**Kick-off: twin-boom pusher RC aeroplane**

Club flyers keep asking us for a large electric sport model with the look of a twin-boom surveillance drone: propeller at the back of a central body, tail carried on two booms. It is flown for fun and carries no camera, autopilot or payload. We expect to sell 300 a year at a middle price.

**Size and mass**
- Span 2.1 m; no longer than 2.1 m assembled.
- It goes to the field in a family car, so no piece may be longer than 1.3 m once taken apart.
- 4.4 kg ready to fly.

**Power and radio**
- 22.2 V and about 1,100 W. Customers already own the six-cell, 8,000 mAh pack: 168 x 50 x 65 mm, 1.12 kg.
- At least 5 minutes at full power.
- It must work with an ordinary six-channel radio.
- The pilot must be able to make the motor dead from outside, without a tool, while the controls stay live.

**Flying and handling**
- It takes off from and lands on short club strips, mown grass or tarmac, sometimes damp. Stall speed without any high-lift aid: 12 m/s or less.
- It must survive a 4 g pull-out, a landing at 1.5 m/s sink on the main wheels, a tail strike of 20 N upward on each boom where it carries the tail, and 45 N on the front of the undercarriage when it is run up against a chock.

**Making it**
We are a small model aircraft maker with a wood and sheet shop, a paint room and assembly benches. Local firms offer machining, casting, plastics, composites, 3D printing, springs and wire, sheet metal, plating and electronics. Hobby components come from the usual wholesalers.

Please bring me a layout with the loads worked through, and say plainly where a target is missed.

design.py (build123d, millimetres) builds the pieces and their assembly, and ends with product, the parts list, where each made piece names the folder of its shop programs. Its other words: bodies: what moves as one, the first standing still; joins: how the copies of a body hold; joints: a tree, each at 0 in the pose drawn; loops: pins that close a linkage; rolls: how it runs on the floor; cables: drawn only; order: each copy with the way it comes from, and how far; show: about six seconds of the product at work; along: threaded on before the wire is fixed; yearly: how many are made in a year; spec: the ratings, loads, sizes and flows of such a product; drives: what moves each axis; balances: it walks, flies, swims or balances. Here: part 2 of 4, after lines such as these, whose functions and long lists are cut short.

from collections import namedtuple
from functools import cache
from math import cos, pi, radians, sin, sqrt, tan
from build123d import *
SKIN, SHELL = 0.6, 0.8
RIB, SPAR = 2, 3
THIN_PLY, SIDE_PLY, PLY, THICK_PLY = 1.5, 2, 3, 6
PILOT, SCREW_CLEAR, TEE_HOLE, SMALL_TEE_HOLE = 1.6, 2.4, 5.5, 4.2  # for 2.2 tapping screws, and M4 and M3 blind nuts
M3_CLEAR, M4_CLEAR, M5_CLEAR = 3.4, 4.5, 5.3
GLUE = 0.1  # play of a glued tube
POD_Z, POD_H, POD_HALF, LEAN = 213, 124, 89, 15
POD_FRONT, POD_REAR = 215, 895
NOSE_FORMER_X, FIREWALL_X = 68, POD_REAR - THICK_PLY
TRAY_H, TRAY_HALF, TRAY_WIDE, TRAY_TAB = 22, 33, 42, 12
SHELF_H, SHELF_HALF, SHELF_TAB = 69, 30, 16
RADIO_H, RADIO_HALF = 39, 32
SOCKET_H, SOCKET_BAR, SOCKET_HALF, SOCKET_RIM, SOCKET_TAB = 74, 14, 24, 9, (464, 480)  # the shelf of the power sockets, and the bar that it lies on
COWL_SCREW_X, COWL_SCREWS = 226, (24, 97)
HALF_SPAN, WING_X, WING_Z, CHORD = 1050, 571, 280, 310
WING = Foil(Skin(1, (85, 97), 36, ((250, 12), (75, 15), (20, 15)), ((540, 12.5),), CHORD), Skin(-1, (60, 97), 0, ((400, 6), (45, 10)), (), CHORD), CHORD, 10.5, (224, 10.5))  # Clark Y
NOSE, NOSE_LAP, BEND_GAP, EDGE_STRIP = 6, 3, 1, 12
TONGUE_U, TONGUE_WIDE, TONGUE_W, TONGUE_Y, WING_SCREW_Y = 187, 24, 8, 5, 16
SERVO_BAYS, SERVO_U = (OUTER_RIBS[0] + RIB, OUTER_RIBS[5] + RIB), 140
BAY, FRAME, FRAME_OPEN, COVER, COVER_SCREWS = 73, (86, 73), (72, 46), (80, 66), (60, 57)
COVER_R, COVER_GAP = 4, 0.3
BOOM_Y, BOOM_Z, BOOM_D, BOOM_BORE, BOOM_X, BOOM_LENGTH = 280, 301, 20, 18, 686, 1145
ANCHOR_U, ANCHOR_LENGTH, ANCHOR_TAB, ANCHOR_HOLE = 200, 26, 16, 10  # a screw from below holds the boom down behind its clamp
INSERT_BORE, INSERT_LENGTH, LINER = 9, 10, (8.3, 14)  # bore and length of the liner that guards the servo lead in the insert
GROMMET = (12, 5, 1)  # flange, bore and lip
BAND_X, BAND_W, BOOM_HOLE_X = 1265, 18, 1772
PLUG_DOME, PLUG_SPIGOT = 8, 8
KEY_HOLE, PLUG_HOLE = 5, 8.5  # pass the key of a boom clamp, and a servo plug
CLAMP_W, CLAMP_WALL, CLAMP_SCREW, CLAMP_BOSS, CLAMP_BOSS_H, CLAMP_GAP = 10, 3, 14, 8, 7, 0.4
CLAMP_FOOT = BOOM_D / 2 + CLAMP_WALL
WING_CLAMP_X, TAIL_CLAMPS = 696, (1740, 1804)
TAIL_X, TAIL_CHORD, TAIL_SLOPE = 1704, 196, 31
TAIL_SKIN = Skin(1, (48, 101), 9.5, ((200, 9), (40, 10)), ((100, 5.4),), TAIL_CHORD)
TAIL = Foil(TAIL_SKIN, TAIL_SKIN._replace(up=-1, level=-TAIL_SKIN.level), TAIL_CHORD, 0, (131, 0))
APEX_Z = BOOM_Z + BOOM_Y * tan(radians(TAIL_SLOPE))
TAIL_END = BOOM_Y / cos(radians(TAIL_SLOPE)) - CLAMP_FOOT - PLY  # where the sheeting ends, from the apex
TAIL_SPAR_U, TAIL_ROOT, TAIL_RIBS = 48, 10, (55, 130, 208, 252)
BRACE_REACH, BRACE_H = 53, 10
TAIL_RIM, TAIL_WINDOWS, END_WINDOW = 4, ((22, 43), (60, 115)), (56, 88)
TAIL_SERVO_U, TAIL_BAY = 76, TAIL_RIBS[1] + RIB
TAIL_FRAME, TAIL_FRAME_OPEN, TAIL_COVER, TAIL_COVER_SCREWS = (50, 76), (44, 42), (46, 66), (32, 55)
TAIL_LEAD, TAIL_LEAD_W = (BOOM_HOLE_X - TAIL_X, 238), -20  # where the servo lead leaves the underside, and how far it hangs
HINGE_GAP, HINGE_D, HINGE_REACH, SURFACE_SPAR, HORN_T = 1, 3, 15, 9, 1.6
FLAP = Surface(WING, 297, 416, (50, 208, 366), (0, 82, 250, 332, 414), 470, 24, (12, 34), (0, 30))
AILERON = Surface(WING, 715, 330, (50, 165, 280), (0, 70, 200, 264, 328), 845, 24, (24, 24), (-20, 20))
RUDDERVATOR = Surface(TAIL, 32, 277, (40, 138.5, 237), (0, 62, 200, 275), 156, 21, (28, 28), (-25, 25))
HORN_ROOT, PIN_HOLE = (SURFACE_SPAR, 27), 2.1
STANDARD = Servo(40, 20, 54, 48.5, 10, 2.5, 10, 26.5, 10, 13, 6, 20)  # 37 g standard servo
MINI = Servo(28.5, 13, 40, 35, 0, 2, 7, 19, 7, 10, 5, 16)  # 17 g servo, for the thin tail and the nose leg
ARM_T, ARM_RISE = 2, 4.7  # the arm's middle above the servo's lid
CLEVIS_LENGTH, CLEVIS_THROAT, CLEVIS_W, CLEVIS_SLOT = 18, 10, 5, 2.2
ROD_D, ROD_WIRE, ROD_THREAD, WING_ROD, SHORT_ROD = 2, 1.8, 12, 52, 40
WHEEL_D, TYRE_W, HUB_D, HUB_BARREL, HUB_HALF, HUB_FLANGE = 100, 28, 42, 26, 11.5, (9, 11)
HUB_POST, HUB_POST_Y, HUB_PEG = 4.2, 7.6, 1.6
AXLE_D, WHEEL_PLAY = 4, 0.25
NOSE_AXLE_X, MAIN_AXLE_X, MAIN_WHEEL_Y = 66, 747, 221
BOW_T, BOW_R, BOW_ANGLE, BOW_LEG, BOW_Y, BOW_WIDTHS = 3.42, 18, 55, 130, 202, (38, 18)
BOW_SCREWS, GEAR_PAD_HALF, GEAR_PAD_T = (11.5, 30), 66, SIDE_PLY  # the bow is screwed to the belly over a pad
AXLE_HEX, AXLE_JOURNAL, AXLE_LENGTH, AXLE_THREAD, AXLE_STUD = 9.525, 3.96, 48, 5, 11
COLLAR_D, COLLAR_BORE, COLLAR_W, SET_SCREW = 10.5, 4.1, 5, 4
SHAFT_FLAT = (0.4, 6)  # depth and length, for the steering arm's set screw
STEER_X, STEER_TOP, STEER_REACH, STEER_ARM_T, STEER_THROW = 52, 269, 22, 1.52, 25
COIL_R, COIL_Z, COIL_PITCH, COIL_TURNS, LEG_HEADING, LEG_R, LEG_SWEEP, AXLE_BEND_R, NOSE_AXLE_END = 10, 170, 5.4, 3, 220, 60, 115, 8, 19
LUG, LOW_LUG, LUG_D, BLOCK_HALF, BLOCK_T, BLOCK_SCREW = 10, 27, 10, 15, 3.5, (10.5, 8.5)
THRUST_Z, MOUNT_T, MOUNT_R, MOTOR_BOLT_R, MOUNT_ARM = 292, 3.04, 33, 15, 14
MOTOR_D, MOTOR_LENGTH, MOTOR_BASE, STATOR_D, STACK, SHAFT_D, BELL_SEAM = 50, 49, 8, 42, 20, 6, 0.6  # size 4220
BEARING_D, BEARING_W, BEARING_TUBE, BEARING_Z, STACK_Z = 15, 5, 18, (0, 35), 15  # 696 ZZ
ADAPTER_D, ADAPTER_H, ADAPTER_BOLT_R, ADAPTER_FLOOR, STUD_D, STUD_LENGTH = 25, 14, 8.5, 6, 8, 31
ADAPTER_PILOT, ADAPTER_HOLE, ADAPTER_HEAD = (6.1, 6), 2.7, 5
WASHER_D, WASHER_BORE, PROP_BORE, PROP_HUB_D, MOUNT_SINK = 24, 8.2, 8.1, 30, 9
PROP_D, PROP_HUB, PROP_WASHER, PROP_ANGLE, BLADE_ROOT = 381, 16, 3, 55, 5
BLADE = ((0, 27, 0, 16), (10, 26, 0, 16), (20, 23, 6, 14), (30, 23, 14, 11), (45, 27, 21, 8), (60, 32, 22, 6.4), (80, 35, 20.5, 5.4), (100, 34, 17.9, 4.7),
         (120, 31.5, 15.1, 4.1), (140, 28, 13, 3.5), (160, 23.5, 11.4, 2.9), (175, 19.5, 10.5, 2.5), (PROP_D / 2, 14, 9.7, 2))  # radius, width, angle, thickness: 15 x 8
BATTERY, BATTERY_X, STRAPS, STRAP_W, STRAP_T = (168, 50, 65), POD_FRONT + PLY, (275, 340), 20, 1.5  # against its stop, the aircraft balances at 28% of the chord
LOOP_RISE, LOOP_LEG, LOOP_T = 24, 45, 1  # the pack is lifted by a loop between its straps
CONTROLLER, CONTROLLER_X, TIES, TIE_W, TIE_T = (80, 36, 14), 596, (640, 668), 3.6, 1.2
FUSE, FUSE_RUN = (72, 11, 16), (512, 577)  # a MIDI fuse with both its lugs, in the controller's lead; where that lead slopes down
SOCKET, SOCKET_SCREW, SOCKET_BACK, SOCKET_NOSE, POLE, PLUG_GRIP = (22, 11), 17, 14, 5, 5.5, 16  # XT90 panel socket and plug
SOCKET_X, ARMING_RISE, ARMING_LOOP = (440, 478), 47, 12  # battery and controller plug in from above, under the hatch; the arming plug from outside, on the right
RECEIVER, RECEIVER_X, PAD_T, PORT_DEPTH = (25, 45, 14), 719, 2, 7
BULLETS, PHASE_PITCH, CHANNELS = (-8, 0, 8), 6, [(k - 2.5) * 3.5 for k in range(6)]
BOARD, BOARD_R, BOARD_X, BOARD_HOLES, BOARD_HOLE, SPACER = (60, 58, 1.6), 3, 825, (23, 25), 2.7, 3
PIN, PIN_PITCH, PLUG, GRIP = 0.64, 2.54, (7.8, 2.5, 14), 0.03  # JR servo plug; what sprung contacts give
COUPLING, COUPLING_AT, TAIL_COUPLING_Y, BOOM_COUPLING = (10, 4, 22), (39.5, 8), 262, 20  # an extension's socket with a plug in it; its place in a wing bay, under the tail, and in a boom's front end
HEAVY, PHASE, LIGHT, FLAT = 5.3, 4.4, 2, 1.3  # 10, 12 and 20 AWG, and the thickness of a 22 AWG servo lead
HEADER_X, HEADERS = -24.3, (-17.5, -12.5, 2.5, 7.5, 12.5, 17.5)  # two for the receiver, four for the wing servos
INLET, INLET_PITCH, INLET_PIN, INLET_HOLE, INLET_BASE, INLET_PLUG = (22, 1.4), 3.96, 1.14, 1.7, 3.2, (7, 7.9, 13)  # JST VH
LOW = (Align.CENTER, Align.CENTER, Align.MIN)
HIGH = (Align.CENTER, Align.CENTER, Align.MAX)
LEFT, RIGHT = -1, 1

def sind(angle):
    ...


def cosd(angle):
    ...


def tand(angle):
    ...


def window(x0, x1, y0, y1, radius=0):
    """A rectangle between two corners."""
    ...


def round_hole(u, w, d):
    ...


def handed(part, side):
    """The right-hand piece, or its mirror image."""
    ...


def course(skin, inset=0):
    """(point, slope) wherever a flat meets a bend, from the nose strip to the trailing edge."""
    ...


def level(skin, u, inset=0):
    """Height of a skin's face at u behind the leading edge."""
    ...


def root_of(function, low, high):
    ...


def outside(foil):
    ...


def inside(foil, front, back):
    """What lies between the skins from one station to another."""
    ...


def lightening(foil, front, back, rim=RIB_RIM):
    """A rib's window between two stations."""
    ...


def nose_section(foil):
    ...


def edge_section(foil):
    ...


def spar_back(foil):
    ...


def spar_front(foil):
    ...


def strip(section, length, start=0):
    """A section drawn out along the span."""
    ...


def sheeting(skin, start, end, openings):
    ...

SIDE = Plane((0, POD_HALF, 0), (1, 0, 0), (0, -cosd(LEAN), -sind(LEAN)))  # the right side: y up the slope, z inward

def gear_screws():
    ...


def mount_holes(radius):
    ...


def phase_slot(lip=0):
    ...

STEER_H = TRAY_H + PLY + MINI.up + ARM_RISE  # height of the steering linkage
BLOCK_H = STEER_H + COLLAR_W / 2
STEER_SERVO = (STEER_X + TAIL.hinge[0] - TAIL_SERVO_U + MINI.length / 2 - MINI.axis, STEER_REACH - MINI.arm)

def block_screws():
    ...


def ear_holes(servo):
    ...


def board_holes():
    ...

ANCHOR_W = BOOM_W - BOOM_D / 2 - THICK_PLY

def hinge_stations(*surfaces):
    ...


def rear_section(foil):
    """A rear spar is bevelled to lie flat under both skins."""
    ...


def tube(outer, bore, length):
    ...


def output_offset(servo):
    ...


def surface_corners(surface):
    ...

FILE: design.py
def surface_section(surface):
    foil, (upper, lower) = surface.foil, surface_corners(surface)
    back = foil.hinge[0] + SURFACE_SPAR
    with BuildSketch() as sketch:
        Polygon((foil.hinge[0] + HINGE_GAP / 2, foil.hinge[1]), lower, (back, level(foil.lower, back, SKIN)), (back, level(foil.upper, back, SKIN)), upper, align=None)
    return sketch.sketch


def surface_spar(surface):
    u, w = surface.foil.hinge
    with BuildPart() as spar:
        add(strip(surface_section(surface), surface.length))
        with Locations(*[Location((u, y, w), (0, 90, 0)) for y in surface.hinges]):
            Cylinder((HINGE_D + GLUE) / 2, 3 * SURFACE_SPAR, mode=Mode.SUBTRACT)
    return spar.part


def surface_skin(surface, lower):
    """A flat sheet from the bevel to the trailing edge; the lower one is slotted for the horn."""
    foil, corner = surface.foil, surface_corners(surface)[lower]
    end, slope = course(foil[lower], SKIN)[-1]
    with BuildPart() as skin:
        with BuildSketch():
            add(window(0, (end - corner).length, 0, surface.length))
            if lower:
                front, back = ((foil.hinge[0] + u - corner.X) / cosd(slope) for u in HORN_ROOT)
                y = surface.horn_y - surface.start
                add(window(front - 0.2, back + 0.2, y - HORN_T / 2 - GLUE, y + HORN_T / 2 + GLUE), mode=Mode.SUBTRACT)
        extrude(amount=SKIN)
    return skin.part


def surface_rib(foil):
    with BuildPart() as rib:
        with BuildSketch():
            add(inside(foil, foil.hinge[0] + SURFACE_SPAR, foil.chord - EDGE_STRIP))
        extrude(amount=RIB)
    return rib.part


def horn(surface):
    foil, (u, w) = surface.foil, surface.foil.hinge
    front, back = HORN_ROOT
    top, foot = (lambda x: level(foil.upper, u + x, SKIN) - w - 0.5), (lambda x: level(foil.lower, u + x) - w - 0.5)
    eye = -surface.horn_reach
    with BuildPart() as piece:
        with BuildSketch():
            Polygon((front, top(front)), (front, foot(front)), (-2.4, eye + 2.5), (2, eye - 2.9), (back, foot(back)), (back, top(back)), align=None)
            with Locations((0, eye)):
                Circle(3.6)
            fillet([v for v in vertices() if abs(v.X - front) < 0.01 and v.Y < 0], 3)
            with Locations((0, eye)):
                Circle(PIN_HOLE / 2, mode=Mode.SUBTRACT)
        extrude(amount=HORN_T)
    return piece.part


def make_flap_spar():
    return surface_spar(FLAP)


def make_aileron_spar():
    return surface_spar(AILERON)


def make_ruddervator_spar():
    return surface_spar(RUDDERVATOR)


def make_flap_top():
    return surface_skin(FLAP, lower=False)


def make_flap_bottom():
    return surface_skin(FLAP, lower=True)


def make_aileron_top():
    return surface_skin(AILERON, lower=False)


def make_aileron_bottom():
    return surface_skin(AILERON, lower=True)


def make_ruddervator_top():
    return surface_skin(RUDDERVATOR, lower=False)


def make_ruddervator_bottom():
    return surface_skin(RUDDERVATOR, lower=True)


def make_flap_edge():
    return strip(edge_section(WING), FLAP.length)


def make_aileron_edge():
    return strip(edge_section(WING), AILERON.length)


def make_ruddervator_edge():
    return strip(edge_section(TAIL), RUDDERVATOR.length)


def make_aileron_rib():
    return surface_rib(WING)


def make_ruddervator_rib():
    return surface_rib(TAIL)


def make_wing_horn():
    return horn(AILERON)


def make_tail_horn():
    return horn(RUDDERVATOR)


def pushrod(length):
    with BuildPart() as rod:
        Cylinder(ROD_WIRE / 2, length, align=LOW)
        with Locations((0, 0, 0), (0, 0, length - ROD_THREAD)):
            Cylinder(ROD_D / 2, ROD_THREAD, align=LOW)  # M2, rolled
    return rod.part


def make_wing_pushrod():
    return pushrod(WING_ROD)


def make_short_pushrod():
    return pushrod(SHORT_ROD)


# ======== Tail, built as the right panel: x behind the leading edge, y down the slope from the apex, z outward

MITRE, MITRE_STOCK = tand(TAIL_SLOPE), 10
APEX = Plane((0, 0, 0), z_dir=(0, cosd(TAIL_SLOPE), sind(TAIL_SLOPE)))
TAIL_INNER = TAIL_SKIN.level - SKIN


def tail_openings(skin):
    """The apex edge follows the mitre between the panels."""
    inset = SKIN if skin.up > 0 else 0
    stations = [NOSE + 0.5, 9, 13, 18, 26, 36, *range(48, 102, 13), 106, 111, 120, spar_back(TAIL) + 1]
    with BuildSketch() as sketch:
        with BuildLine():
            edge = Spline([(u, 0.03 - level(skin, u, inset) * MITRE) for u in stations])
            Polyline(edge @ 0, (0, (edge @ 0).Y), (0, -20), (TAIL_CHORD + 5, -20), (TAIL_CHORD + 5, (edge @ 1).Y), edge @ 1)
        make_face()
        add(window(spar_back(TAIL), TAIL_CHORD + 5, -20, TAIL_END + 5))
        if skin.up < 0:
            with Locations((TAIL_SERVO_U, TAIL_BAY + TAIL_FRAME[1] / 2)):
                RectangleRounded(TAIL_COVER[0] + 2 * COVER_GAP, TAIL_COVER[1] + 2 * COVER_GAP, COVER_R + COVER_GAP)
            add(round_hole(*TAIL_LEAD, PLUG_HOLE))
    return sketch.sketch


def tail_skin(skin):
    return sheeting(skin, -MITRE_STOCK, TAIL_END, tail_openings(skin))


def make_right_tail_top():
    return tail_skin(TAIL.upper)


def make_left_tail_top():
    return handed(make_right_tail_top(), LEFT)


def make_right_tail_bottom():
    return tail_skin(TAIL.lower)


def make_left_tail_bottom():
    return handed(make_right_tail_bottom(), LEFT)


def make_right_tail_nose():
    with BuildPart() as nose:
        add(strip(nose_section(TAIL), TAIL_END + MITRE_STOCK, -MITRE_STOCK))
        split(bisect_by=APEX)
    return nose.part


def make_left_tail_nose():
    return handed(make_right_tail_nose(), LEFT)


def mitred_spar(half, end):
    with BuildSketch() as sketch:
        Polygon((half * MITRE, -half), (end, -half), (end, half), (-half * MITRE, half), align=None)
    return sketch.sketch


def make_tail_spar():
    with BuildPart() as spar:
        with BuildSketch():
            add(mitred_spar(TAIL_INNER, TAIL_END - PLY))
            for y, thickness in ((TAIL_ROOT, PLY), *[(y, RIB) for y in TAIL_RIBS]):
                add(window(y, y + thickness, -20, 0), mode=Mode.SUBTRACT)
        extrude(amount=SPAR)
    return spar.part


def make_right_tail_rear_spar():
    with BuildPart() as spar:
        add(strip(rear_section(TAIL), TAIL_END + MITRE_STOCK, -MITRE_STOCK))
        split(bisect_by=APEX)
        with BuildSketch(Plane.YZ.offset(spar_front(TAIL))):
            with Locations(*[(y, 0) for y in hinge_stations(RUDDERVATOR)]):
                Circle((HINGE_D + GLUE) / 2)
        extrude(amount=SPAR, mode=Mode.SUBTRACT)
    return spar.part


def make_left_tail_rear_spar():
    return handed(make_right_tail_rear_spar(), LEFT)


def tail_rib(thickness, windows, cuts):
    with BuildPart() as rib:
        with BuildSketch():
            add(inside(TAIL, NOSE + NOSE_LAP, spar_front(TAIL)))
            for cut in (*[lightening(TAIL, *edges, TAIL_RIM) for edges in windows], *cuts):
                add(cut, mode=Mode.SUBTRACT)
        extrude(amount=thickness)
    return rib.part


def tail_spar_slot():
    return window(TAIL_SPAR_U, TAIL_SPAR_U + SPAR, 0, 20)


def tail_clamp_holes():
    return [round_hole(x - TAIL_X, 0, M3_CLEAR) for x in TAIL_CLAMPS]


def make_tail_rib():
    return tail_rib(RIB, TAIL_WINDOWS, [tail_spar_slot()])


def make_tail_root_rib():
    brace = window(TAIL_SPAR_U + SPAR, TAIL_SPAR_U + SPAR + PLY, -BRACE_H / 2, BRACE_H / 2)
    return tail_rib(PLY, TAIL_WINDOWS, [tail_spar_slot(), brace])


def make_tail_end_rib():
    return tail_rib(PLY, [END_WINDOW], tail_clamp_holes())


def make_tail_tip():
    with BuildPart() as tip:
        with BuildSketch():
            add(outside(TAIL))
            for hole in tail_clamp_holes():
                add(hole, mode=Mode.SUBTRACT)
        extrude(amount=PLY)
    return tip.part


def make_apex_brace():
    with BuildPart() as brace:
        with BuildSketch():
            add(mitred_spar(BRACE_H / 2, BRACE_REACH), rotation=-TAIL_SLOPE)
            mirror(about=Plane.YZ)
        extrude(amount=PLY)
    return brace.part


# ======== Booms


ANCHOR_Z, LEAD_HOLE_Z = WING_X + ANCHOR_U - BOOM_X, BOOM_HOLE_X - BOOM_X


def make_boom():
    """The right one, along z; x points down."""
    with BuildPart() as boom:
        add(tube(BOOM_D, BOOM_BORE, BOOM_LENGTH))
        chamfer(boom.edges().filter_by(GeomType.CIRCLE).group_by(Axis.Z)[0].sort_by(SortBy.RADIUS)[-1], 0.4)
        for z, angle, d in ((ANCHOR_Z, 0, M3_CLEAR), (LEAD_HOLE_Z, -TAIL_SLOPE, PLUG_HOLE)):  # for the anchor screw and the servo lead
            with Locations(Pos(0, 0, z) * Rot(0, 0, angle) * Rot(0, 90, 0)):
                Cylinder(d / 2, BOOM_D, align=LOW, mode=Mode.SUBTRACT)
    return boom.part


def make_boom_insert():
    """Bonded in the boom, it takes the anchor screw and lets the servo lead through."""
    with BuildPart() as insert:
        add(tube(BOOM_BORE - GLUE, INSERT_BORE, INSERT_LENGTH))
        chamfer([edge for edge in insert.edges().filter_by(GeomType.CIRCLE) if edge.radius > INSERT_BORE / 2 + 1], 0.5)
        with Locations(Location((0, 0, INSERT_LENGTH / 2), (0, 90, 0))):
            Cylinder(1.5, BOOM_D, align=LOW, mode=Mode.SUBTRACT)  # M3
    return insert.part


def make_grommet():
    """As it sits in the curved wall of a boom."""
    flange, bore, lip = GROMMET
    wall = lambda extra: Pos(0, 0, -flange) * tube(BOOM_D + 2 * extra, BOOM_BORE - 2 * extra, 2 * flange)
    radial = lambda outer, inner: Rot(0, 90, 0) * tube(outer, inner, BOOM_D)
    with BuildPart() as grommet:
        add(radial(flange, bore))
        add(wall(lip), mode=Mode.INTERSECT)
        add(wall(0) & radial(flange + 1, PLUG_HOLE), mode=Mode.SUBTRACT)
    return grommet.part


def make_boom_plug():
    with BuildPart() as plug:
        with BuildSketch(Plane.XZ):
            with BuildLine():
                spigot, r = (BOOM_BORE - GLUE) / 2, BOOM_D / 2
                Polyline((r - PLUG_DOME, PLUG_DOME + 1), (0, PLUG_DOME + 1), (0, -PLUG_SPIGOT), (spigot - 0.5, -PLUG_SPIGOT), (spigot, 0.5 - PLUG_SPIGOT), (spigot, 0), (r, 0), (r, 1))
                RadiusArc((r, 1), (r - PLUG_DOME, PLUG_DOME + 1), -PLUG_DOME)
            make_face()
        revolve()
    return plug.part


def clamp_half(hole, foot=0):
    """Half of a boom clamp, the boom along x; 1 degree of draft."""
    with BuildPart() as half:
        with BuildSketch(Plane.XY.offset(CLAMP_GAP)):
            Rectangle(CLAMP_W, 2 * CLAMP_FOOT + 2)
        extrude(amount=CLAMP_FOOT, taper=1)
        with BuildSketch(Plane.YZ):
            Circle(CLAMP_FOOT)
            if foot:
                Polygon((-foot / 2 - 3, 0), (foot / 2 + 3, 0), (foot / 2, CLAMP_FOOT), (-foot / 2, CLAMP_FOOT), align=None)
        extrude(amount=CLAMP_W, both=True, mode=Mode.INTERSECT)
        with Locations((0, -CLAMP_SCREW, CLAMP_GAP), (0, CLAMP_SCREW, CLAMP_GAP)):
            Cone(CLAMP_BOSS / 2 + 0.15, CLAMP_BOSS / 2, CLAMP_BOSS_H, align=LOW)
        fillet(half.edges(Select.NEW).filter_by(lambda edge: edge.center().Z > CLAMP_GAP + 1), 0.6)
        with Locations((0, -CLAMP_SCREW, CLAMP_GAP), (0, CLAMP_SCREW, CLAMP_GAP)):
            Cylinder(hole / 2, CLAMP_FOOT, align=LOW, mode=Mode.SUBTRACT)
        Cylinder(BOOM_D / 2, 2 * CLAMP_W, rotation=(0, 90, 0), mode=Mode.SUBTRACT)
    return half.part


SUNK = BOOM_D / 2 + 0.2  # the saddle's screw lies under the boom


def make_clamp_cap():
    return clamp_half(M3_CLEAR)


def saddle_countersink():
    """For an ISO 10642 M3."""
    head = 3.36
    with BuildPart() as room:
        with BuildSketch(Plane.XZ):
            Polygon((0, 5), (head + 0.09, 5), (head, SUNK), (M3_CLEAR / 2, SUNK + head - M3_CLEAR / 2), (M3_CLEAR / 2, CLAMP_FOOT), (0, CLAMP_FOOT), align=None)
        revolve()
    return room.part


def make_clamp_saddle(holes=3):
    with BuildPart() as saddle:
        add(clamp_half(holes, foot=11))  # M3
        add(saddle_countersink(), mode=Mode.SUBTRACT)
    return saddle.part


# ======== Undercarriage

BOW_OUTER = BOW_R + BOW_T
BOW_FLAT = BOW_Y - BOW_OUTER - BOW_LEG * cosd(BOW_ANGLE)
BOW_TAB = POD_Z - GEAR_PAD_T - WHEEL_D / 2 - BOW_OUTER - BOW_LEG * sind(BOW_ANGLE)
AXLE_SHOULDER = MAIN_WHEEL_Y - HUB_HALF - WHEEL_PLAY - BOW_Y


def make_gear_pad():
    """Ends under the gear plate, so that the bow bears on plywood and flexes clear of the chines."""
    with BuildPart() as pad:
        with BuildSketch():
            with Locations((MAIN_AXLE_X, 0)):
                Rectangle(BOW_WIDTHS[0], 2 * GEAR_PAD_HALF)
            with Locations(*gear_screws()):
                Circle(M4_CLEAR / 2, mode=Mode.SUBTRACT)
        extrude(amount=GEAR_PAD_T)
    return pad.part


def make_main_gear():
    """One bow for both legs, built on its back."""
    wide, narrow = BOW_WIDTHS
    with BuildPart() as half:
        with BuildSketch():
            add(window(-wide / 2, wide / 2, 0, BOW_FLAT))
            with Locations((-BOW_SCREWS[0], BOW_SCREWS[1]), BOW_SCREWS):
                Circle(M4_CLEAR / 2, mode=Mode.SUBTRACT)
        extrude(amount=BOW_T)
        place = Pos(0, BOW_FLAT, 0)
        for angle, width in ((BOW_ANGLE, wide), (90 - BOW_ANGLE, narrow)):
            with BuildSketch(Plane(place * Rot(90, 0, 0))):
                add(window(-width / 2, width / 2, 0, BOW_T))
            revolve(axis=Axis((place * Pos(0, 0, BOW_OUTER)).position, (1, 0, 0)), revolution_arc=angle)
            place = place * Pos(0, 0, BOW_OUTER) * Rot(angle, 0, 0) * Pos(0, 0, -BOW_OUTER)
            with BuildSketch(Plane(place)):
                if width == wide:
                    Polygon((-wide / 2, 0), (wide / 2, 0), (narrow / 2, BOW_LEG), (-narrow / 2, BOW_LEG), align=None)
                else:
                    add(window(-narrow / 2, narrow / 2, 0, BOW_TAB))
                    with Locations((0, BOW_TAB)):
                        Circle(narrow / 2)
                        Circle(M5_CLEAR / 2, mode=Mode.SUBTRACT)
            extrude(amount=BOW_T)
            place = place * Pos(0, BOW_LEG, 0)
        mirror(about=Plane.XZ)
    return half.part


def make_main_axle():
    with BuildPart() as axle:
        with BuildSketch():
            RegularPolygon(AXLE_HEX / 2, 6, major_radius=False)
        extrude(amount=AXLE_SHOULDER)
        Cylinder(AXLE_JOURNAL / 2, AXLE_SHOULDER + AXLE_LENGTH, align=LOW)
        Cylinder(AXLE_THREAD / 2, AXLE_STUD, align=HIGH)  # M5
        ends = axle.edges().group_by(Axis.Z)
        chamfer(ends[0] + ends[-1], 0.5)
    return axle.part


def make_collar():
    with BuildPart() as collar:
        add(tube(COLLAR_D, COLLAR_BORE, COLLAR_W))
        chamfer([edge for edge in collar.edges().filter_by(GeomType.CIRCLE) if edge.radius > AXLE_D], 0.3)
        with Locations(Location((0, 0, COLLAR_W / 2), (0, 90, 0))):
            Cylinder(1.5, COLLAR_D, align=LOW, mode=Mode.SUBTRACT)  # M3
    return collar.part


def make_wheel_hub():
    """Half a hub; two are pegged and welded together inside the tyre. 1 degree of draft."""
    low, high = HUB_FLANGE
    bore, boss, barrel, draft = AXLE_D / 2 + 0.1, AXLE_D / 2 + 2.2, HUB_BARREL / 2, low * tand(1)
    with BuildPart() as hub:
        with BuildSketch(Plane.XZ):
            Polygon((bore, low), (bore + draft, 0), (boss - draft, 0), (boss, low), (barrel - 2, low), (barrel - 2 + draft, 0), (barrel - draft, 0), (barrel, low), (HUB_D / 2, low), (HUB_D / 2 - 0.1, high - 0.6),
                    (HUB_D / 2 - 0.7, high), (boss + 0.5, high), (boss, HUB_HALF), (bore + 0.3, HUB_HALF), (bore, HUB_HALF - 0.3), align=None)
        revolve()
        with Locations((0, HUB_POST_Y, low)):
            Cone(HUB_PEG / 2 - 0.05, HUB_PEG / 2 + draft, low + 2, align=HIGH)
        with Locations((0, -HUB_POST_Y)):
            Cone(HUB_POST / 2 - draft, HUB_POST / 2, low, align=LOW)
        fillet(hub.edges().filter_by_position(Axis.Z, low, low).filter_by(GeomType.CIRCLE).filter_by(lambda edge: bore + 0.1 < edge.radius < barrel - 1 or edge.arc_center.Y != 0), 0.5)
        with Locations((0, -HUB_POST_Y)):
            Cone(HUB_PEG / 2 + 0.05, HUB_PEG / 2 - 0.05, low - 0.5, align=LOW, mode=Mode.SUBTRACT)
    return hub.part


def make_tyre():
    seat, rim = HUB_BARREL / 2 - 0.4, HUB_D / 2
    with BuildPart() as tyre:
        with BuildSketch(Plane.XZ) as section:
            Polygon((seat, 0), (WHEEL_D / 2, 0), (WHEEL_D / 2 - 0.3, TYRE_W / 2), (rim + 4, TYRE_W / 2), (rim + 0.1, HUB_FLANGE[1]), (rim, HUB_FLANGE[0]), (seat + 0.2, HUB_FLANGE[0]), align=None)
            shoulder = section.vertices().group_by(Axis.Y)[-1].sort_by(Axis.X)
            fillet(shoulder[-1], 10)
            fillet(shoulder[0], 5)
            mirror(about=Plane.XZ)
        revolve()
    return tyre.part


COIL_SWEEP = 360 * COIL_TURNS + LEG_HEADING + 90
NOSE_LEG_Y = COIL_PITCH * COIL_SWEEP / 360
FLAT_Z = POD_Z + STEER_H + (STEER_ARM_T + COLLAR_W) / 2 - COIL_Z


def nose_leg_runs():
    """Lengths of the straights before and after the leg's bow, which bring the wire to the axle."""
    heading = lambda angle: Vector(cosd(angle), sind(angle))
    first, last = heading(LEG_HEADING), heading(LEG_HEADING + LEG_SWEEP)
    start = Vector(STEER_X + COIL_R, COIL_Z) + heading(LEG_HEADING - 90) * COIL_R
    rest = Vector(NOSE_AXLE_X, WHEEL_D / 2) - start - (heading(LEG_HEADING + LEG_SWEEP - 90) - heading(LEG_HEADING - 90)) * LEG_R
    return rest.cross(last).Z / first.cross(last).Z, first.cross(rest).Z / first.cross(last).Z - AXLE_BEND_R


def make_nose_leg():
    """Steering shaft, shock coil, bow and axle in one wire; its origin is on the steering axis at the coil's height."""
    heading = lambda angle: Vector(cosd(angle), 0, sind(angle))
    before, after = nose_leg_runs()
    coil = lambda angle: Vector(COIL_R, COIL_PITCH * angle / 360, 0) + heading(180 + angle) * COIL_R
    climb = lambda angle: heading(270 + angle) + Vector(0, COIL_PITCH / (2 * pi * COIL_R), 0) * (0 < angle < COIL_SWEEP)
    step = COIL_SWEEP / 16
    with BuildLine() as wire:
        Line((0, 0, STEER_TOP - COIL_Z), coil(0))
        for k in range(16):
            Spline([coil((k + j / 4) * step) for j in range(5)], tangents=(climb(k * step), climb((k + 1) * step)))
        knee = coil(COIL_SWEEP) + heading(LEG_HEADING) * before
        Line(coil(COIL_SWEEP), knee)
        ankle = knee + (heading(LEG_HEADING + LEG_SWEEP - 90) - heading(LEG_HEADING - 90)) * LEG_R
        TangentArc(knee, ankle, tangent=heading(LEG_HEADING))
        last = heading(LEG_HEADING + LEG_SWEEP)
        heel = ankle + last * after
        Line(ankle, heel)
        axle = heel + (last + Vector(0, -1, 0)) * AXLE_BEND_R
        TangentArc(heel, axle, tangent=last)
        Line(axle, (axle.X, -NOSE_AXLE_END, axle.Z))
    with BuildPart() as leg:
        with BuildSketch(Plane.XY.offset(STEER_TOP - COIL_Z)):
            Circle(AXLE_D / 2)
        sweep(path=wire.wire())
        with Locations((SHAFT_FLAT[0] - AXLE_D / 2, 0, FLAT_Z)):
            Box(1, AXLE_D, SHAFT_FLAT[1], align=(Align.MAX, Align.CENTER, Align.CENTER), mode=Mode.SUBTRACT)
    return leg.part


LUG_GAP = (COLLAR_W + STEER_ARM_T) / 2 + 0.25


def make_nose_block():
    """Two lugs carry the steering shaft; the collar of the steering arm runs between them. The long lower one keeps the free wire short."""
    back = NOSE_FORMER_X - STEER_X
    with BuildPart() as block:
        for z, height in ((LUG_GAP, LUG), (-LUG_GAP - LOW_LUG, LOW_LUG)):
            with BuildSketch(Plane.XY.offset(z)):
                Circle(LUG_D / 2)
                add(window(0, back, -LUG_D / 2, LUG_D / 2))
            extrude(amount=height)
        with BuildSketch(Plane.YZ.offset(back)):
            RectangleRounded(2 * BLOCK_HALF, 2 * (LUG_GAP + LUG) + 1, 3)
            with Locations(*block_screws()):
                Circle(M3_CLEAR / 2, mode=Mode.SUBTRACT)
        extrude(amount=-BLOCK_T)
        Cylinder(COLLAR_BORE / 2, 4 * LOW_LUG, mode=Mode.SUBTRACT)
    return block.part


def make_steering_arm():
    with BuildPart() as arm:
        with BuildSketch():
            Circle(COLLAR_D / 2 + 0.5)
            Polygon((0, -4.5), (STEER_REACH, -3.2), (STEER_REACH, 3.2), (0, 4.5), align=None)
            with Locations((STEER_REACH, 0)):
                Circle(3.2)
                Circle(PIN_HOLE / 2, mode=Mode.SUBTRACT)
            Circle(AXLE_D / 2 + 0.1, mode=Mode.SUBTRACT)
        extrude(amount=STEER_ARM_T)
    return arm.part


# ======== Drive, along z from the firewall aft


def make_motor_mount():
    with BuildPart() as mount:
        with BuildSketch() as cross:
            for angle in (45, -45):
                SlotCenterToCenter(2 * MOUNT_R, MOUNT_ARM, rotation=angle)
            fillet(cross.vertices().sort_by_distance((0, 0, 0))[:4], 10)
            Circle(7, mode=Mode.SUBTRACT)
            with Locations(*mount_holes(MOUNT_R)):
                Circle(M4_CLEAR / 2, mode=Mode.SUBTRACT)
        extrude(amount=MOUNT_T)
        with Locations(*[Location((x, y, 0), (180, 0, 0)) for x, y in mount_holes(MOTOR_BOLT_R)]):
            CounterSinkHole(M4_CLEAR / 2, MOUNT_SINK / 2, MOUNT_T, 90)  # ISO 10642 M4
    return mount.part


def make_motor_base():
    with BuildPart() as base:
        Cylinder(MOTOR_D / 2 - 1, MOTOR_BASE, align=LOW)
        chamfer(base.edges().group_by(Axis.Z)[0], 2)
        Cylinder(BEARING_TUBE / 2, BEARING_Z[1] + BEARING_W, align=LOW)
        Cylinder(BEARING_D / 2 - 1, MOTOR_LENGTH, align=LOW, mode=Mode.SUBTRACT)
        with Locations(*[(0, 0, z) for z in BEARING_Z]):
            Cylinder(BEARING_D / 2, BEARING_W, align=LOW, mode=Mode.SUBTRACT)
        with Locations(*mount_holes(MOTOR_BOLT_R)):
            Cylinder(2, MOTOR_BASE, align=LOW, mode=Mode.SUBTRACT)
        with BuildSketch():
            with PolarLocations(17, 4):
                SlotOverall(12, 7, rotation=90)  # air and leads
        extrude(amount=MOTOR_BASE, mode=Mode.SUBTRACT)
    return base.part


def make_motor_stator():
    """Twelve wound teeth."""
    with BuildPart() as stator:
        with BuildSketch(Plane.XY.offset(STACK_Z)):
            Circle(STATOR_D / 2)
            with PolarLocations(STATOR_D / 2, 12, 15):
                Rectangle(17, 1.6, mode=Mode.SUBTRACT)
            Circle(BEARING_TUBE / 2, mode=Mode.SUBTRACT)
        extrude(amount=STACK)
        with BuildSketch(Plane.XY.offset(STACK_Z - 4)):
            with PolarLocations(16, 12):
                RectangleRounded(6.5, 4.8, 2)
        extrude(amount=STACK + 8)
    return stator.part


def adapter_bolts():
    return mount_holes(ADAPTER_BOLT_R)


def make_motor_bell():
    """Steel ring, fourteen magnets, spoked end bell and shaft."""
    ring, lid = STATOR_D / 2 + 2.3, MOTOR_LENGTH - 7
    with BuildPart() as bell:
        with Locations((0, 0, MOTOR_BASE + 1)):
            Cylinder(MOTOR_D / 2, MOTOR_LENGTH - MOTOR_BASE - 1, align=LOW)
        chamfer(bell.edges().group_by(Axis.Z)[-1], 2)
        Cylinder(ring, lid, align=LOW, mode=Mode.SUBTRACT)
        with BuildSketch(Plane.XZ):
            with Locations((MOTOR_D / 2, lid)):
                RegularPolygon(BELL_SEAM, 4)  # the seam between ring and end bell
        revolve(mode=Mode.SUBTRACT)
        with BuildSketch(Plane.XY.offset(STACK_Z)):
            with PolarLocations(ring - 0.8, 14):
                Rectangle(2.2, 7)
        extrude(amount=STACK)
        with BuildSketch(Plane.XY.offset(lid)):
            with PolarLocations(17.5, 6):
                SlotOverall(13, 7, rotation=90)
            with Locations(*adapter_bolts()):
                Circle(1.25)
        extrude(amount=7, mode=Mode.SUBTRACT)
        with Locations((0, 0, -2)):
            Cylinder(SHAFT_D / 2, MOTOR_LENGTH + 6, align=LOW)
            Cylinder(4.3, 1.9, align=LOW)  # retaining clip
        with Locations((0, 0, BEARING_Z[1] + BEARING_W + 0.1)):
            Cylinder(4.3, 3, align=LOW)
    return bell.part


def make_prop_adapter():
    with BuildPart() as adapter:
        Cylinder(ADAPTER_D / 2, ADAPTER_H, align=LOW)
        Cylinder(STUD_D / 2, ADAPTER_H + STUD_LENGTH, align=LOW)  # M8
        chamfer(adapter.edges().group_by(Axis.Z)[-1], 0.8)
        Cylinder(ADAPTER_PILOT[0] / 2, ADAPTER_PILOT[1], align=LOW, mode=Mode.SUBTRACT)  # centres on the motor's shaft
        with Locations(*[(x, y, ADAPTER_H) for x, y in adapter_bolts()]):
            CounterBoreHole(ADAPTER_HOLE / 2, ADAPTER_HEAD / 2, ADAPTER_H - ADAPTER_FLOOR, ADAPTER_H)
    return adapter.part


def make_prop_washer():
    with BuildPart() as washer:
        add(tube(WASHER_D, WASHER_BORE, PROP_WASHER))
        chamfer(washer.edges().group_by(Axis.Z)[-1].sort_by(SortBy.RADIUS)[-1], 1)
    return washer.part


def blade_section(radius, width, angle, thickness):
    """A flat-faced section across the blade, which grows square toward the hub. The cambered side, -z, faces forward."""
    square = min(1, max(0, (52 - radius) / 36)) ** 2
    chord = lambda t: (0.5 - t) * width
    face = lambda t: -chord(t) * tand(angle) + thickness * (0.3 + 0.2 * square)
    depth = lambda hump: 1 + (thickness - 1) * (hump + (1 - hump) * square)
    point = lambda t, under: Vector(radius, chord(t), face(t) - under)
    back = [point(t, depth(hump)) for t, hump in ((0, 0.08), (0.15, 0.72), (0.38, 1), (0.7, 0.66), (1, 0))]
    return Wire([Edge.make_spline(back), Edge.make_line(back[-1], point(1, 0)), Edge.make_line(point(1, 0), point(0, 0)), Edge.make_line(point(0, 0), back[0])])


def blade_row(radius):
    """The blade's sizes at any radius, on a smooth curve through the rows."""
    k = max(i for i in range(len(BLADE) - 1) if BLADE[i][0] <= radius)
    rate = lambda i, c: (BLADE[min(i + 1, len(BLADE) - 1)][c] - BLADE[max(i - 1, 0)][c]) / (BLADE[min(i + 1, len(BLADE) - 1)][0] - BLADE[max(i - 1, 0)][0])
    step = BLADE[k + 1][0] - BLADE[k][0]
    t = (radius - BLADE[k][0]) / step
    return radius, *((1 + 2 * t) * (1 - t) ** 2 * BLADE[k][c] + t * (1 - t) ** 2 * step * rate(k, c) + t * t * (3 - 2 * t) * BLADE[k + 1][c] + t * t * (t - 1) * step * rate(k + 1, c) for c in (1, 2, 3))


@cache
def make_propeller():
    rows = [blade_row(BLADE_ROOT + (PROP_D / 2 - BLADE_ROOT) * k / 19) for k in range(20)]
    wires = [blade_section(radius, width, angle, thickness + 3 * max(0, 1 - radius / 25)) for radius, width, angle, thickness in rows]
    with BuildPart() as blade:
        add(Solid.make_loft(wires))
    with BuildPart() as propeller:
        with PolarLocations(0, 2):
            add(blade.part)
        Cylinder(PROP_HUB_D / 2, PROP_HUB)
        Box(PROP_D + 2, 60, PROP_HUB, mode=Mode.INTERSECT)
        Cylinder(PROP_BORE / 2, PROP_HUB, mode=Mode.SUBTRACT)
    return propeller.part


# ======== Bought units and standard parts


def servo_case(servo):
    """The underside of the ears is z = 0, the output is the z axis."""
    middle = -output_offset(servo)
    with BuildPart() as case:
        with BuildSketch(Plane.XY.offset(-servo.down)):
            with Locations((middle, 0)):
                RectangleRounded(servo.length, servo.width, 1)
        extrude(amount=servo.down + servo.up)
        with BuildSketch():
            with Locations((middle, 0)):
                RectangleRounded(servo.ears, servo.width - 1, 1.5)
            with Locations(*ear_holes(servo)):
                Circle(SCREW_CLEAR / 2, mode=Mode.SUBTRACT)  # eyelets in their grommets
        extrude(amount=servo.ear)
        with Locations((0, 0, servo.up)):
            Cylinder(servo.collar / 2, 1.5, align=LOW)
            with Locations((-servo.collar * 0.6, 0)):
                Cylinder(servo.collar * 0.35, 1.5, align=LOW)
            Cylinder(servo.spline / 2 + 0.05, 8, mode=Mode.SUBTRACT)
    return case.part


def servo_output(servo):
    """Splined shaft with its arm, which points along +x, and the arm's screw."""
    arm = servo.up + ARM_RISE - ARM_T / 2
    with BuildPart() as output:
        with Locations((0, 0, servo.up - 3.9)):
            Cylinder(servo.spline / 2, 6, align=LOW)
        with Locations((0, 0, servo.up + 1.7)):
            Cylinder(servo.spline / 2 + 1.2, ARM_RISE - 0.7, align=LOW)
            Cylinder(servo.spline * 0.4, ARM_RISE + 0.5, align=LOW)
        with BuildSketch(Plane.XY.offset(arm)):
            Polygon((0, -3.4), (servo.arm, -2.6), (servo.arm, 2.6), (0, 3.4), align=None)
            with Locations((servo.arm, 0)):
                Circle(2.6)
            with Locations((servo.arm, 0), (servo.arm - 4, 0), (servo.arm - 8, 0)):
                Circle(PIN_HOLE / 2, mode=Mode.SUBTRACT)
        extrude(amount=ARM_T)
    return output.part


def make_clevis():
    with BuildPart() as clevis:
        with BuildSketch():
            with Locations((CLEVIS_THROAT / 2, 0)):
                SlotOverall(CLEVIS_THROAT + 4.4, 4.4)
            Circle(ROD_D / 2, mode=Mode.SUBTRACT)
        extrude(amount=CLEVIS_W / 2, both=True)
        with Locations(Location((CLEVIS_THROAT, 0, 0), (0, 90, 0))):
            Cylinder(2.1, CLEVIS_LENGTH - CLEVIS_THROAT, align=LOW)
            Cylinder(ROD_D / 2, CLEVIS_LENGTH, align=LOW, mode=Mode.SUBTRACT)
        Box(2 * CLEVIS_THROAT, 6, CLEVIS_SLOT, mode=Mode.SUBTRACT)
    return clevis.part

def hinge_half(fork):
    """Half of a barbed hinge point, its pin along y; the fork reaches forward, the tongue aft."""
    r = HINGE_D / 2
    with BuildPart() as half:
        with BuildSketch():
            barbs = [point for x in range(7, HINGE_REACH - 1, 2) for point in ((x, r), (x, r - 0.3))]
            Polygon((0, 0), (HINGE_REACH, 0), (HINGE_REACH, r - 0.6), *barbs[::-1], (0, r), align=None)
        revolve(axis=Axis.X)
        Sphere(r, rotation=(90, 0, 0))
        if fork:
            Box(4.4, 1.3, HINGE_D + 1, mode=Mode.SUBTRACT)
            Cylinder(0.5, 1.4, rotation=(90, 0, 0))
        else:
            with Locations((0, -r - 0.1), (0, r + 0.1)):
                Box(4.4, 2, HINGE_D + 1, mode=Mode.SUBTRACT)
            Cylinder(0.55, HINGE_D, rotation=(90, 0, 0), mode=Mode.SUBTRACT)
    return half.part


def block(size, radius):
    with BuildPart() as piece:
        Box(*size, align=(Align.MIN, Align.CENTER, Align.MIN))
        fillet(piece.edges().filter_by(Axis.X), radius)
    return piece.part


def make_controller():
    with BuildPart() as controller:
        add(block(CONTROLLER, 2))
        with Locations(*[(CONTROLLER[0] / 2, y, CONTROLLER[2]) for y in range(-12, 13, 4)]):
            Box(CONTROLLER[0] - 16, 2, 5, mode=Mode.SUBTRACT)  # cooling fins
        with Locations(*[Location((CONTROLLER[0], y, CONTROLLER[2] / 2), (0, 90, 0)) for y in BULLETS]):
            Cylinder(2, 8, align=HIGH, mode=Mode.SUBTRACT)  # 4 mm bullet sockets
    return controller.part


def make_bullet():
    with BuildPart() as bullet:
        Cylinder(2 + GRIP / 2, 7.5, align=HIGH)
        Cylinder(2.8, 14, align=LOW)
    return bullet.part


def band(size, width, thickness, buckle):
    """A strap or tie round a load and the tray under it."""
    with BuildPart() as piece:
        with BuildSketch(Plane.YZ):
            add(window(-size[1] / 2 - thickness, size[1] / 2 + thickness, -PLY - thickness, size[2] + thickness, thickness))
            add(window(-size[1] / 2, size[1] / 2, -PLY, size[2]), mode=Mode.SUBTRACT)
            add(window(-buckle, buckle, size[2], size[2] + 2 * thickness + 1))
        extrude(amount=width / 2, both=True)
    return piece.part


def make_battery_loop():
    """Webbing, stuck down both sides of the pack."""
    half, top = BATTERY[1] / 2, BATTERY[2] + LOOP_RISE
    with BuildPart() as loop:
        with BuildSketch(Plane.YZ):
            add(window(-half - LOOP_T, half + LOOP_T, -top, top + LOOP_T, half / 2 + LOOP_T))
            add(window(-half, half, -top, top, half / 2), mode=Mode.SUBTRACT)
            add(window(-2 * half, 2 * half, BATTERY[2] - LOOP_LEG, 2 * top), mode=Mode.INTERSECT)
        extrude(amount=STRAP_W / 2, both=True)
    return loop.part


def make_main_fuse():
    """Fuse, bolts, lugs and sleeve are drawn as one piece"""
    with BuildPart() as fuse:
        Box(*FUSE)
        fillet(fuse.edges().filter_by(Axis.X), 3)
    return fuse.part


def make_motor_grommet():
    """Grips the motor's three leads, so that they can't be drawn against its turning bell."""
    lip = GROMMET[2]
    with BuildPart() as grommet:
        extrude(phase_slot(), amount=THICK_PLY)
        for z in (-lip, THICK_PLY):
            extrude(Pos(0, 0, z) * phase_slot(lip), amount=lip)
        with GridLocations(PHASE_PITCH, 0, 3, 1):
            Cylinder(PHASE / 2, 4 * THICK_PLY, mode=Mode.SUBTRACT)
    return grommet.part


def make_coupling():
    """Plug, socket and clip are drawn as one piece on the lead"""
    with BuildPart() as coupling:
        Box(*COUPLING, align=LOW)
        fillet(coupling.edges().filter_by(Axis.Z), 0.6)
        Cylinder(FLAT / 2, COUPLING[2], align=LOW, mode=Mode.SUBTRACT)
    return coupling.part


def make_power_socket():
    with BuildPart() as socket:
        with BuildSketch():
            SlotOverall(2 * SOCKET_SCREW + 8, SOCKET[1] + 3)
            with Locations((-SOCKET_SCREW, 0), (SOCKET_SCREW, 0)):
                Circle(1.5, mode=Mode.SUBTRACT)  # captive M3 nuts
        extrude(amount=-4)
        with BuildSketch(Plane.XY.offset(-SOCKET_BACK)):
            RectangleRounded(SOCKET[0] - 0.2, SOCKET[1] - 0.2, 1)
        extrude(amount=SOCKET_BACK + SOCKET_NOSE)
        with Locations((0, 0, SOCKET_NOSE)):
            Box(SOCKET[0] - 3, SOCKET[1] - 3, 10, align=HIGH, mode=Mode.SUBTRACT)
    return socket.part


def power_plug():
    with BuildPart() as plug:
        Box(SOCKET[0] - 3 + GRIP, SOCKET[1] - 3 + GRIP, 10, align=HIGH)
        with BuildSketch():
            RectangleRounded(*SOCKET, 2)
        extrude(amount=PLUG_GRIP)
    return plug.part


def make_arming_plug():
    """A loop of heavy wire joins its poles, and takes the finger that pulls it."""
    with BuildPart() as plug:
        add(power_plug())
        with Locations((0, 0, PLUG_GRIP + ARMING_LOOP - HEAVY / 2 - 1)):
            Torus(ARMING_LOOP, HEAVY / 2, rotation=(90, 0, 0))
    return plug.part


def pin_row():
    return [(k * PIN_PITCH, 0) for k in (-1, 0, 1)]


def make_receiver():
    with BuildPart() as receiver:
        Box(*RECEIVER, align=LOW)
        fillet(receiver.edges().filter_by(Axis.Z), 3)
        with Locations((0, 0, RECEIVER[2] - PORT_DEPTH)):
            Box(PLUG[0] + 0.6, 22, PORT_DEPTH, align=LOW, mode=Mode.SUBTRACT)
            with Locations(*[(x, y) for x, _ in pin_row() for y in CHANNELS]):
                Box(PIN, PIN, 6, align=LOW)
    return receiver.part


def make_receiver_pad():
    with BuildPart() as pad:
        with BuildSketch():
            RectangleRounded(*RECEIVER[:2], 3)
        extrude(amount=PAD_T)
    return pad.part


def make_servo_plug():
    with BuildPart() as plug:
        Box(*PLUG, align=LOW)
        chamfer(plug.edges().filter_by(Axis.Z).group_by(Axis.X)[0][0], 0.8)  # key
        with Locations(*pin_row()):
            Box(PIN - GRIP, PIN - GRIP, 7, align=LOW, mode=Mode.SUBTRACT)
    return plug.part


def make_pin_header():
    with BuildPart() as header:
        Box(3 * PIN_PITCH, PIN_PITCH, 2.5, align=LOW)
        with Locations(*[(x, y, -3) for x, y in pin_row()]):
            Box(PIN, PIN, 11.5, align=LOW)
    return header.part


def inlet_pins():
    return [(0, side * INLET_PITCH / 2) for side in (RIGHT, LEFT)]


def make_inlet_header():
    """Its wall keys and latches the plug."""
    thick, wide, _ = INLET_PLUG
    with BuildPart() as header:
        Box(thick, wide, INLET_BASE, align=LOW)
        with Locations((thick / 2, 0)):
            Box(1.2, wide - 2, 9.4, align=(Align.MIN, Align.CENTER, Align.MIN))
        with Locations(*[(x, y, -3.7) for x, y in inlet_pins()]):
            Box(INLET_PIN, INLET_PIN, 14.6, align=LOW)
    return header.part


def make_inlet_plug():
    with BuildPart() as plug:
        Box(*INLET_PLUG, align=LOW)
        chamfer(plug.edges().filter_by(Axis.Z), 0.5)
        with Locations(*inlet_pins()):
            Box(INLET_PIN - GRIP, INLET_PIN - GRIP, 9, align=LOW, mode=Mode.SUBTRACT)
    return plug.part


def make_regulator_board():
    with BuildPart() as board:
        with BuildSketch():
            RectangleRounded(*BOARD[:2], BOARD_R)
            with Locations(*board_holes()):
                Circle(BOARD_HOLE / 2, mode=Mode.SUBTRACT)
            with Locations(*[(HEADER_X + x, y) for x, _ in pin_row() for y in HEADERS]):
                Circle(0.5, mode=Mode.SUBTRACT)
            with Locations(*[(INLET[0] + x, INLET[1] + y) for x, y in inlet_pins()]):
                Circle(INLET_HOLE / 2, mode=Mode.SUBTRACT)
        extrude(amount=BOARD[2])
    return board.part


def socket_head(d, length, head, height, key):
    with BuildPart() as screw:
        Cylinder(head / 2, height, align=LOW)
        chamfer(screw.edges().group_by(Axis.Z)[-1], d / 10)
        Cylinder(d / 2, length, align=HIGH)
        with BuildSketch(Plane.XY.offset(height)):
            RegularPolygon(key / 2, 6, major_radius=False)
        extrude(amount=-height * 0.55, mode=Mode.SUBTRACT)
    return screw.part


def button_head(d, length, head, height, key):
    with BuildPart() as screw:
        with BuildSketch(Plane.XZ):
            with BuildLine():
                Polyline((0.4 * d, height), (0, height), (0, -length), (d / 2, -length), (d / 2, 0), (head / 2, 0), (head / 2, d / 12))
                RadiusArc((head / 2, d / 12), (0.4 * d, height), -d)
            make_face()
        revolve()
        with BuildSketch(Plane.XY.offset(height)):
            RegularPolygon(key / 2, 6, major_radius=False)
        extrude(amount=-height * 0.65, mode=Mode.SUBTRACT)
    return screw.part


def countersunk(d, length, key):
    with BuildPart() as screw:
        with BuildSketch(Plane.XZ):
            Polygon((0, 0), (0, -length), (d / 2, -length), (d / 2, -0.62 * d), (1.12 * d, 0), align=None)
        revolve()
        with BuildSketch():
            RegularPolygon(key / 2, 6, major_radius=False)
        extrude(amount=-0.45 * d, mode=Mode.SUBTRACT)
    return screw.part


def pan_head(d, length, head, height, point=0):
    with BuildPart() as screw:
        Cylinder(head / 2, height, align=LOW)
        fillet(screw.edges().group_by(Axis.Z)[-1], height / 2)
        Cylinder(d / 2, length - point, align=HIGH)
        if point:
            with Locations((0, 0, -length)):
                Cone(d / 10, d / 2, point, align=LOW)
        with Locations(*[Location((0, 0, height), (0, 0, angle)) for angle in (0, 90)]):
            Box(head / 2, d / 4, height, mode=Mode.SUBTRACT)
    return screw.part


def make_set_screw():
    with BuildPart() as screw:
        Cylinder(1.5, SET_SCREW, align=HIGH)
        chamfer(screw.edges().group_by(Axis.Z)[0], 0.35)
        with BuildSketch():
            RegularPolygon(0.75, 6, major_radius=False)
        extrude(amount=-1.2, mode=Mode.SUBTRACT)
    return screw.part


def nut(d, flats, height, collar=0):
    with BuildPart() as piece:
        with BuildSketch():
            RegularPolygon(flats / 2, 6, major_radius=False)
        extrude(amount=height)
        if collar:
            with Locations((0, 0, height)):
                Cone(flats * 0.47, flats * 0.4, collar, align=LOW)
        Cylinder(d / 2, height + collar, align=LOW, mode=Mode.SUBTRACT)
    return piece.part


def tee_nut(d, flange, thickness, hole, depth):
    """A blind nut; its four prongs, which bite into the wood, are left off"""
    with BuildPart() as tee:
        Cylinder(flange / 2, thickness, align=LOW)
        Cylinder(hole / 2 - GLUE, depth, align=HIGH)
        Cylinder(d / 2, 4 * depth, mode=Mode.SUBTRACT)
    return tee.part


# ======== Placing. Each place is given on the right side; the left copy is the same piece turned over, or its mirror image.

POD = Pos(0, 0, POD_Z)
WING_AT = Pos(WING_X, 0, WING_Z)
TAIL_AT = Pos(TAIL_X, 0, APEX_Z) * Rot(-TAIL_SLOPE, 0, 0)
ALONG_X, ALONG_Y, OVER = Plane.YZ.location, Rot(-90, 0, 0), Rot(180, 0, 0)
THRUST = Pos(POD_REAR, 0, THRUST_Z) * ALONG_X
MOTOR = THRUST * Pos(0, 0, MOUNT_T)
PROP_SEAT = MOTOR * Pos(0, 0, MOTOR_LENGTH + ADAPTER_H)


def flipped(vector):
    return Vector(vector.X, -vector.Y, vector.Z)


def pair(places, across="z", middle=0):
    """All left copies, then all right ones, of a piece that is symmetric across one of its own axes about middle."""
    places = [places] if isinstance(places, Location) else list(places)
    lefts = []
    for plane in map(Plane, places):
        axes = dict(zip("xyz", map(flipped, (plane.x_dir, plane.y_dir, plane.z_dir))))
        origin = flipped(plane.origin) + axes[across] * 2 * middle
        axes[across] = -axes[across]
        lefts.append(Plane(origin, axes["x"], axes["z"]).location)
    return lefts + places


def ribs(frame, stations, thickness):
    return pair([frame * Pos(0, y + thickness, 0) * Plane.XZ.location for y in stations], "z", thickness / 2)


def flats(places, thickness):
    return pair(places, "z", thickness / 2)


def spars(frame, stations, thickness, y=0):
    return flats([frame * Pos(u, y, 0) * ALONG_X for u in stations], thickness)


def strips(places, length):
    return pair(places, "y", length / 2)


def rounds(places):
    return pair(places, "y")


def frame_of(surface):
    return WING_AT if surface.foil is WING else TAIL_AT


def surface_at(surface):
    return frame_of(surface) * Pos(0, surface.start, 0)


def surface_skins(surface, lower):
    skin = surface.foil[lower]
    corner, slope = surface_corners(surface)[lower], course(skin)[-1][1]
    return flats(surface_at(surface) * Pos(corner.X, 0, corner.Y) * Rot(0, -skin.up * slope, 0) * Pos(0, 0, -SKIN * lower), SKIN)


def surface_ribs(*surfaces):
    return ribs(frame_of(surfaces[0]), [y for s in surfaces for y in (s.horn_y + HORN_T / 2, *[s.start + y for y in s.ribs])], RIB)


def hinge_line(surface, y):
    return frame_of(surface) * Pos(surface.foil.hinge[0], y, surface.foil.hinge[1])


def horn_places(*surfaces):
    return flats([hinge_line(s, s.horn_y + HORN_T / 2) * Plane.XZ.location for s in surfaces], HORN_T)


def servo_of(surface):
    return STANDARD if surface.foil is WING else MINI


def servo_at(surface):
    """The servo lies on its cover with the output inboard; in the wing the output end is aft, in the tail forward."""
    servo = servo_of(surface)
    u, floor, way = (SERVO_U, SKIN, 1) if surface.foil is WING else (TAIL_SERVO_U, -TAIL_INNER, -1)
    return frame_of(surface) * Plane((u + way * output_offset(servo), surface.horn_y + servo.up + ARM_RISE, floor + servo.width / 2), (way, 0, 0), (0, -1, 0)).location


def arm_at(surface):
    return servo_at(surface) * Rot(0, 0, -90 if surface.foil is WING else 90)


STEER_SERVO_AT = POD * Pos(*STEER_SERVO, TRAY_H + PLY) * Rot(0, 0, 180)
STEER_ARM_AT = STEER_SERVO_AT * Rot(0, 0, -90)
STEER_AXIS = POD * Pos(STEER_X, 0, STEER_H)
Link = namedtuple("Link", "servo arm pin eye pivot axis")  # output shaft, its reach, both ends of the rod, the hinge, their common axis


def link_of(surface):
    servo, pivot = servo_of(surface), hinge_line(surface, surface.horn_y)
    shaft = arm_at(surface) * Pos(0, 0, servo.up + ARM_RISE)
    return Link(shaft.position, servo.arm, (shaft * Pos(servo.arm, 0, 0)).position, (pivot * Pos(0, 0, -surface.horn_reach)).position, pivot.position, Plane(pivot).y_dir)


def left_link(link):
    return Link(flipped(link.servo), link.arm, flipped(link.pin), flipped(link.eye), flipped(link.pivot), -flipped(link.axis))


STEER_SHAFT = (STEER_ARM_AT * Pos(0, 0, MINI.up + ARM_RISE)).position
STEER_LINK = Link(STEER_SHAFT, MINI.arm, STEER_SHAFT + (0, MINI.arm, 0), STEER_AXIS.position + (0, STEER_REACH, 0), STEER_AXIS.position, Vector(0, 0, 1))
WING_LINKS = [left_link(link_of(FLAP)), left_link(link_of(AILERON)), link_of(FLAP), link_of(AILERON)]
SHORT_LINKS = [left_link(link_of(RUDDERVATOR)), link_of(RUDDERVATOR), STEER_LINK]


def rod_at(link, length):
    way = (link.eye - link.pin).normalized()
    return Plane((link.eye + link.pin - way * length) / 2, link.axis, way).location


def clevises(links):
    return [Plane(a, (b - a).normalized(), link.axis).location for link in links for a, b in ((link.pin, link.eye), (link.eye, link.pin))]


def servo_angle(link, deflection):
    """The turn of the servo that gives a deflection."""
    turned = lambda point, centre, angle: centre + (point - centre).rotate(Axis((0, 0, 0), link.axis), angle)
    eye = turned(link.eye, link.pivot, deflection)
    return round(root_of(lambda angle: (turned(link.pin, link.servo, angle) - eye).length - (link.pin - link.eye).length, -70, 70), 1)


WING_CLAMP = Pos(WING_CLAMP_X, BOOM_Y, BOOM_Z)
TAIL_CLAMP = [Pos(x, BOOM_Y, BOOM_Z) * Rot(-90 - TAIL_SLOPE, 0, 0) for x in TAIL_CLAMPS]
CLAMPS = [WING_CLAMP, *TAIL_CLAMP]  # z toward the cap
CLAMP_BOSSES = [clamp * Pos(0, side * CLAMP_SCREW, 0) for clamp in CLAMPS for side in (LEFT, RIGHT)]
WING_BAYS = [WING_AT * Pos(SERVO_U, y + BAY / 2, SKIN) for y in SERVO_BAYS]
TAIL_BAY_AT = TAIL_AT * Pos(TAIL_SERVO_U, TAIL_BAY + TAIL_FRAME[1] / 2, -TAIL_INNER)
WHEELS = [Pos(x, y, WHEEL_D / 2) * ALONG_Y for x, y in ((NOSE_AXLE_X, 0), (MAIN_AXLE_X, -MAIN_WHEEL_Y), (MAIN_AXLE_X, MAIN_WHEEL_Y))]
AXLE = Pos(MAIN_AXLE_X, BOW_Y, WHEEL_D / 2) * ALONG_Y
COLLARS = [WHEELS[0] * OVER * Pos(0, 0, HUB_HALF + WHEEL_PLAY), *rounds(WHEELS[2] * Pos(0, 0, HUB_HALF + WHEEL_PLAY)), STEER_AXIS * Pos(0, 0, STEER_ARM_T / 2) * Rot(0, 0, 180)]
BLOCK = POD * Pos(STEER_X, 0, BLOCK_H)
BLOCK_BOLTS = [BLOCK * Pos(NOSE_FORMER_X - STEER_X, y, z) * ALONG_X for y, z in block_screws()]
TRAY_TOP = POD_Z + TRAY_H + PLY
SHELF_TOP = POD_Z + SHELF_H + THICK_PLY
BATTERY_SOCKET, CONTROLLER_SOCKET = (POD * Pos(x, 0, SOCKET_H) * Rot(0, 0, 90) for x in SOCKET_X)
ARMING_SOCKET = POD * SIDE.location * Pos(SOCKET_X[0], ARMING_RISE, SHELL + SIDE_PLY) * OVER * Rot(0, 0, -90)
ARCH_Z, CONTROLLER_Z = POD_Z + POD_H - 10.5, TRAY_TOP + CONTROLLER[2] / 2  # the heavy leads arch just under the hatch rail
FUSE_SLOPE = Line((FUSE_RUN[0], POLE, ARCH_Z), (FUSE_RUN[1], POLE, CONTROLLER_Z))
FUSE_AT = Plane(FUSE_SLOPE @ 0.45, FUSE_SLOPE % 0, (FUSE_SLOPE % 0).cross(Axis.Y.direction)).location
BOARD_AT = POD * Pos(BOARD_X, 0, RADIO_H + PLY + SPACER)
RECEIVER_AT = Pos(RECEIVER_X, 0, SHELF_TOP + PAD_T)
BOOM_AT = Plane((BOOM_X, BOOM_Y, BOOM_Z), (0, 0, -1), (1, 0, 0)).location
ANCHOR_AT = WING_AT * Pos(ANCHOR_U, BOOM_Y, ANCHOR_W)
INLET_AT = BOARD_AT * Pos(*INLET, BOARD[2])
HEADER_PLACES = [BOARD_AT * Pos(HEADER_X, y, BOARD[2]) for y in HEADERS]
PLUGS = [RECEIVER_AT * Pos(0, y, RECEIVER[2] - PORT_DEPTH) for y in CHANNELS] + [place * Pos(0, 0, 2.5) for place in HEADER_PLACES]


def cover_screws(bays, pattern):
    return rounds([bay * Pos(a * pattern[0] / 2, b * pattern[1] / 2, -THIN_PLY) * OVER for bay in bays for a in (-1, 1) for b in (-1, 1)])


def ear_screws(places, servo):
    return [place * Pos(x, y, servo.ear) for place in places for x, y in ear_holes(servo)]


def mount_at(surface):
    servo = servo_of(surface)
    return servo_at(surface) * Pos(-output_offset(servo), 0, -THICK_PLY) * Rot(0, 0, 0 if surface.foil is WING else 180) * Pos(0, -servo.width / 2, 0)


def copies(part, places):
    return [place * part for place in places]


if __name__ == "__main__":
    deck = POD_H - SHELL - THICK_PLY
    wing_hinges = [hinge_line(FLAP, y) for y in hinge_stations(FLAP, AILERON)]
    tail_hinges = [hinge_line(RUDDERVATOR, y) for y in hinge_stations(RUDDERVATOR)]
    hinges = [*rounds(wing_hinges), *rounds(tail_hinges)]
    hinge_blocks = [place for line in (wing_hinges, tail_hinges) for place in flats([hinge * Pos(-HINGE_GAP - 3 * SPAR, 0, 0) * ALONG_X for hinge in line], 2 * SPAR)]
    wing_servos, wing_arms = (rounds([place(FLAP), place(AILERON)]) for place in (servo_at, arm_at))
    mini_servos = [*rounds(servo_at(RUDDERVATOR)), STEER_SERVO_AT]
    forks = clevises(WING_LINKS + SHORT_LINKS)
    tee_nuts = [*[POD * Pos(x, y, SHELL + THICK_PLY) for x, y in gear_screws()], *rounds(POD * Pos(WING_X + TONGUE_U, WING_SCREW_Y, SHELF_H) * OVER),
                *[THRUST * Pos(x, y, -THICK_PLY) * OVER for x, y in mount_holes(MOUNT_R)]]
    lid_screws = [*cover_screws(WING_BAYS, COVER_SCREWS), *cover_screws([TAIL_BAY_AT], TAIL_COVER_SCREWS)]
    pads = [*flats([POD * SIDE.location * Pos(COWL_SCREW_X, rise, SHELL + SIDE_PLY) for rise in COWL_SCREWS], PLY),
            *[POD * Pos(BOARD_X + x, y, RADIO_H - PLY) for x, y in board_holes()], *[screw * Pos(0, 0, -THIN_PLY - 2 * PLY) for screw in lid_screws]]
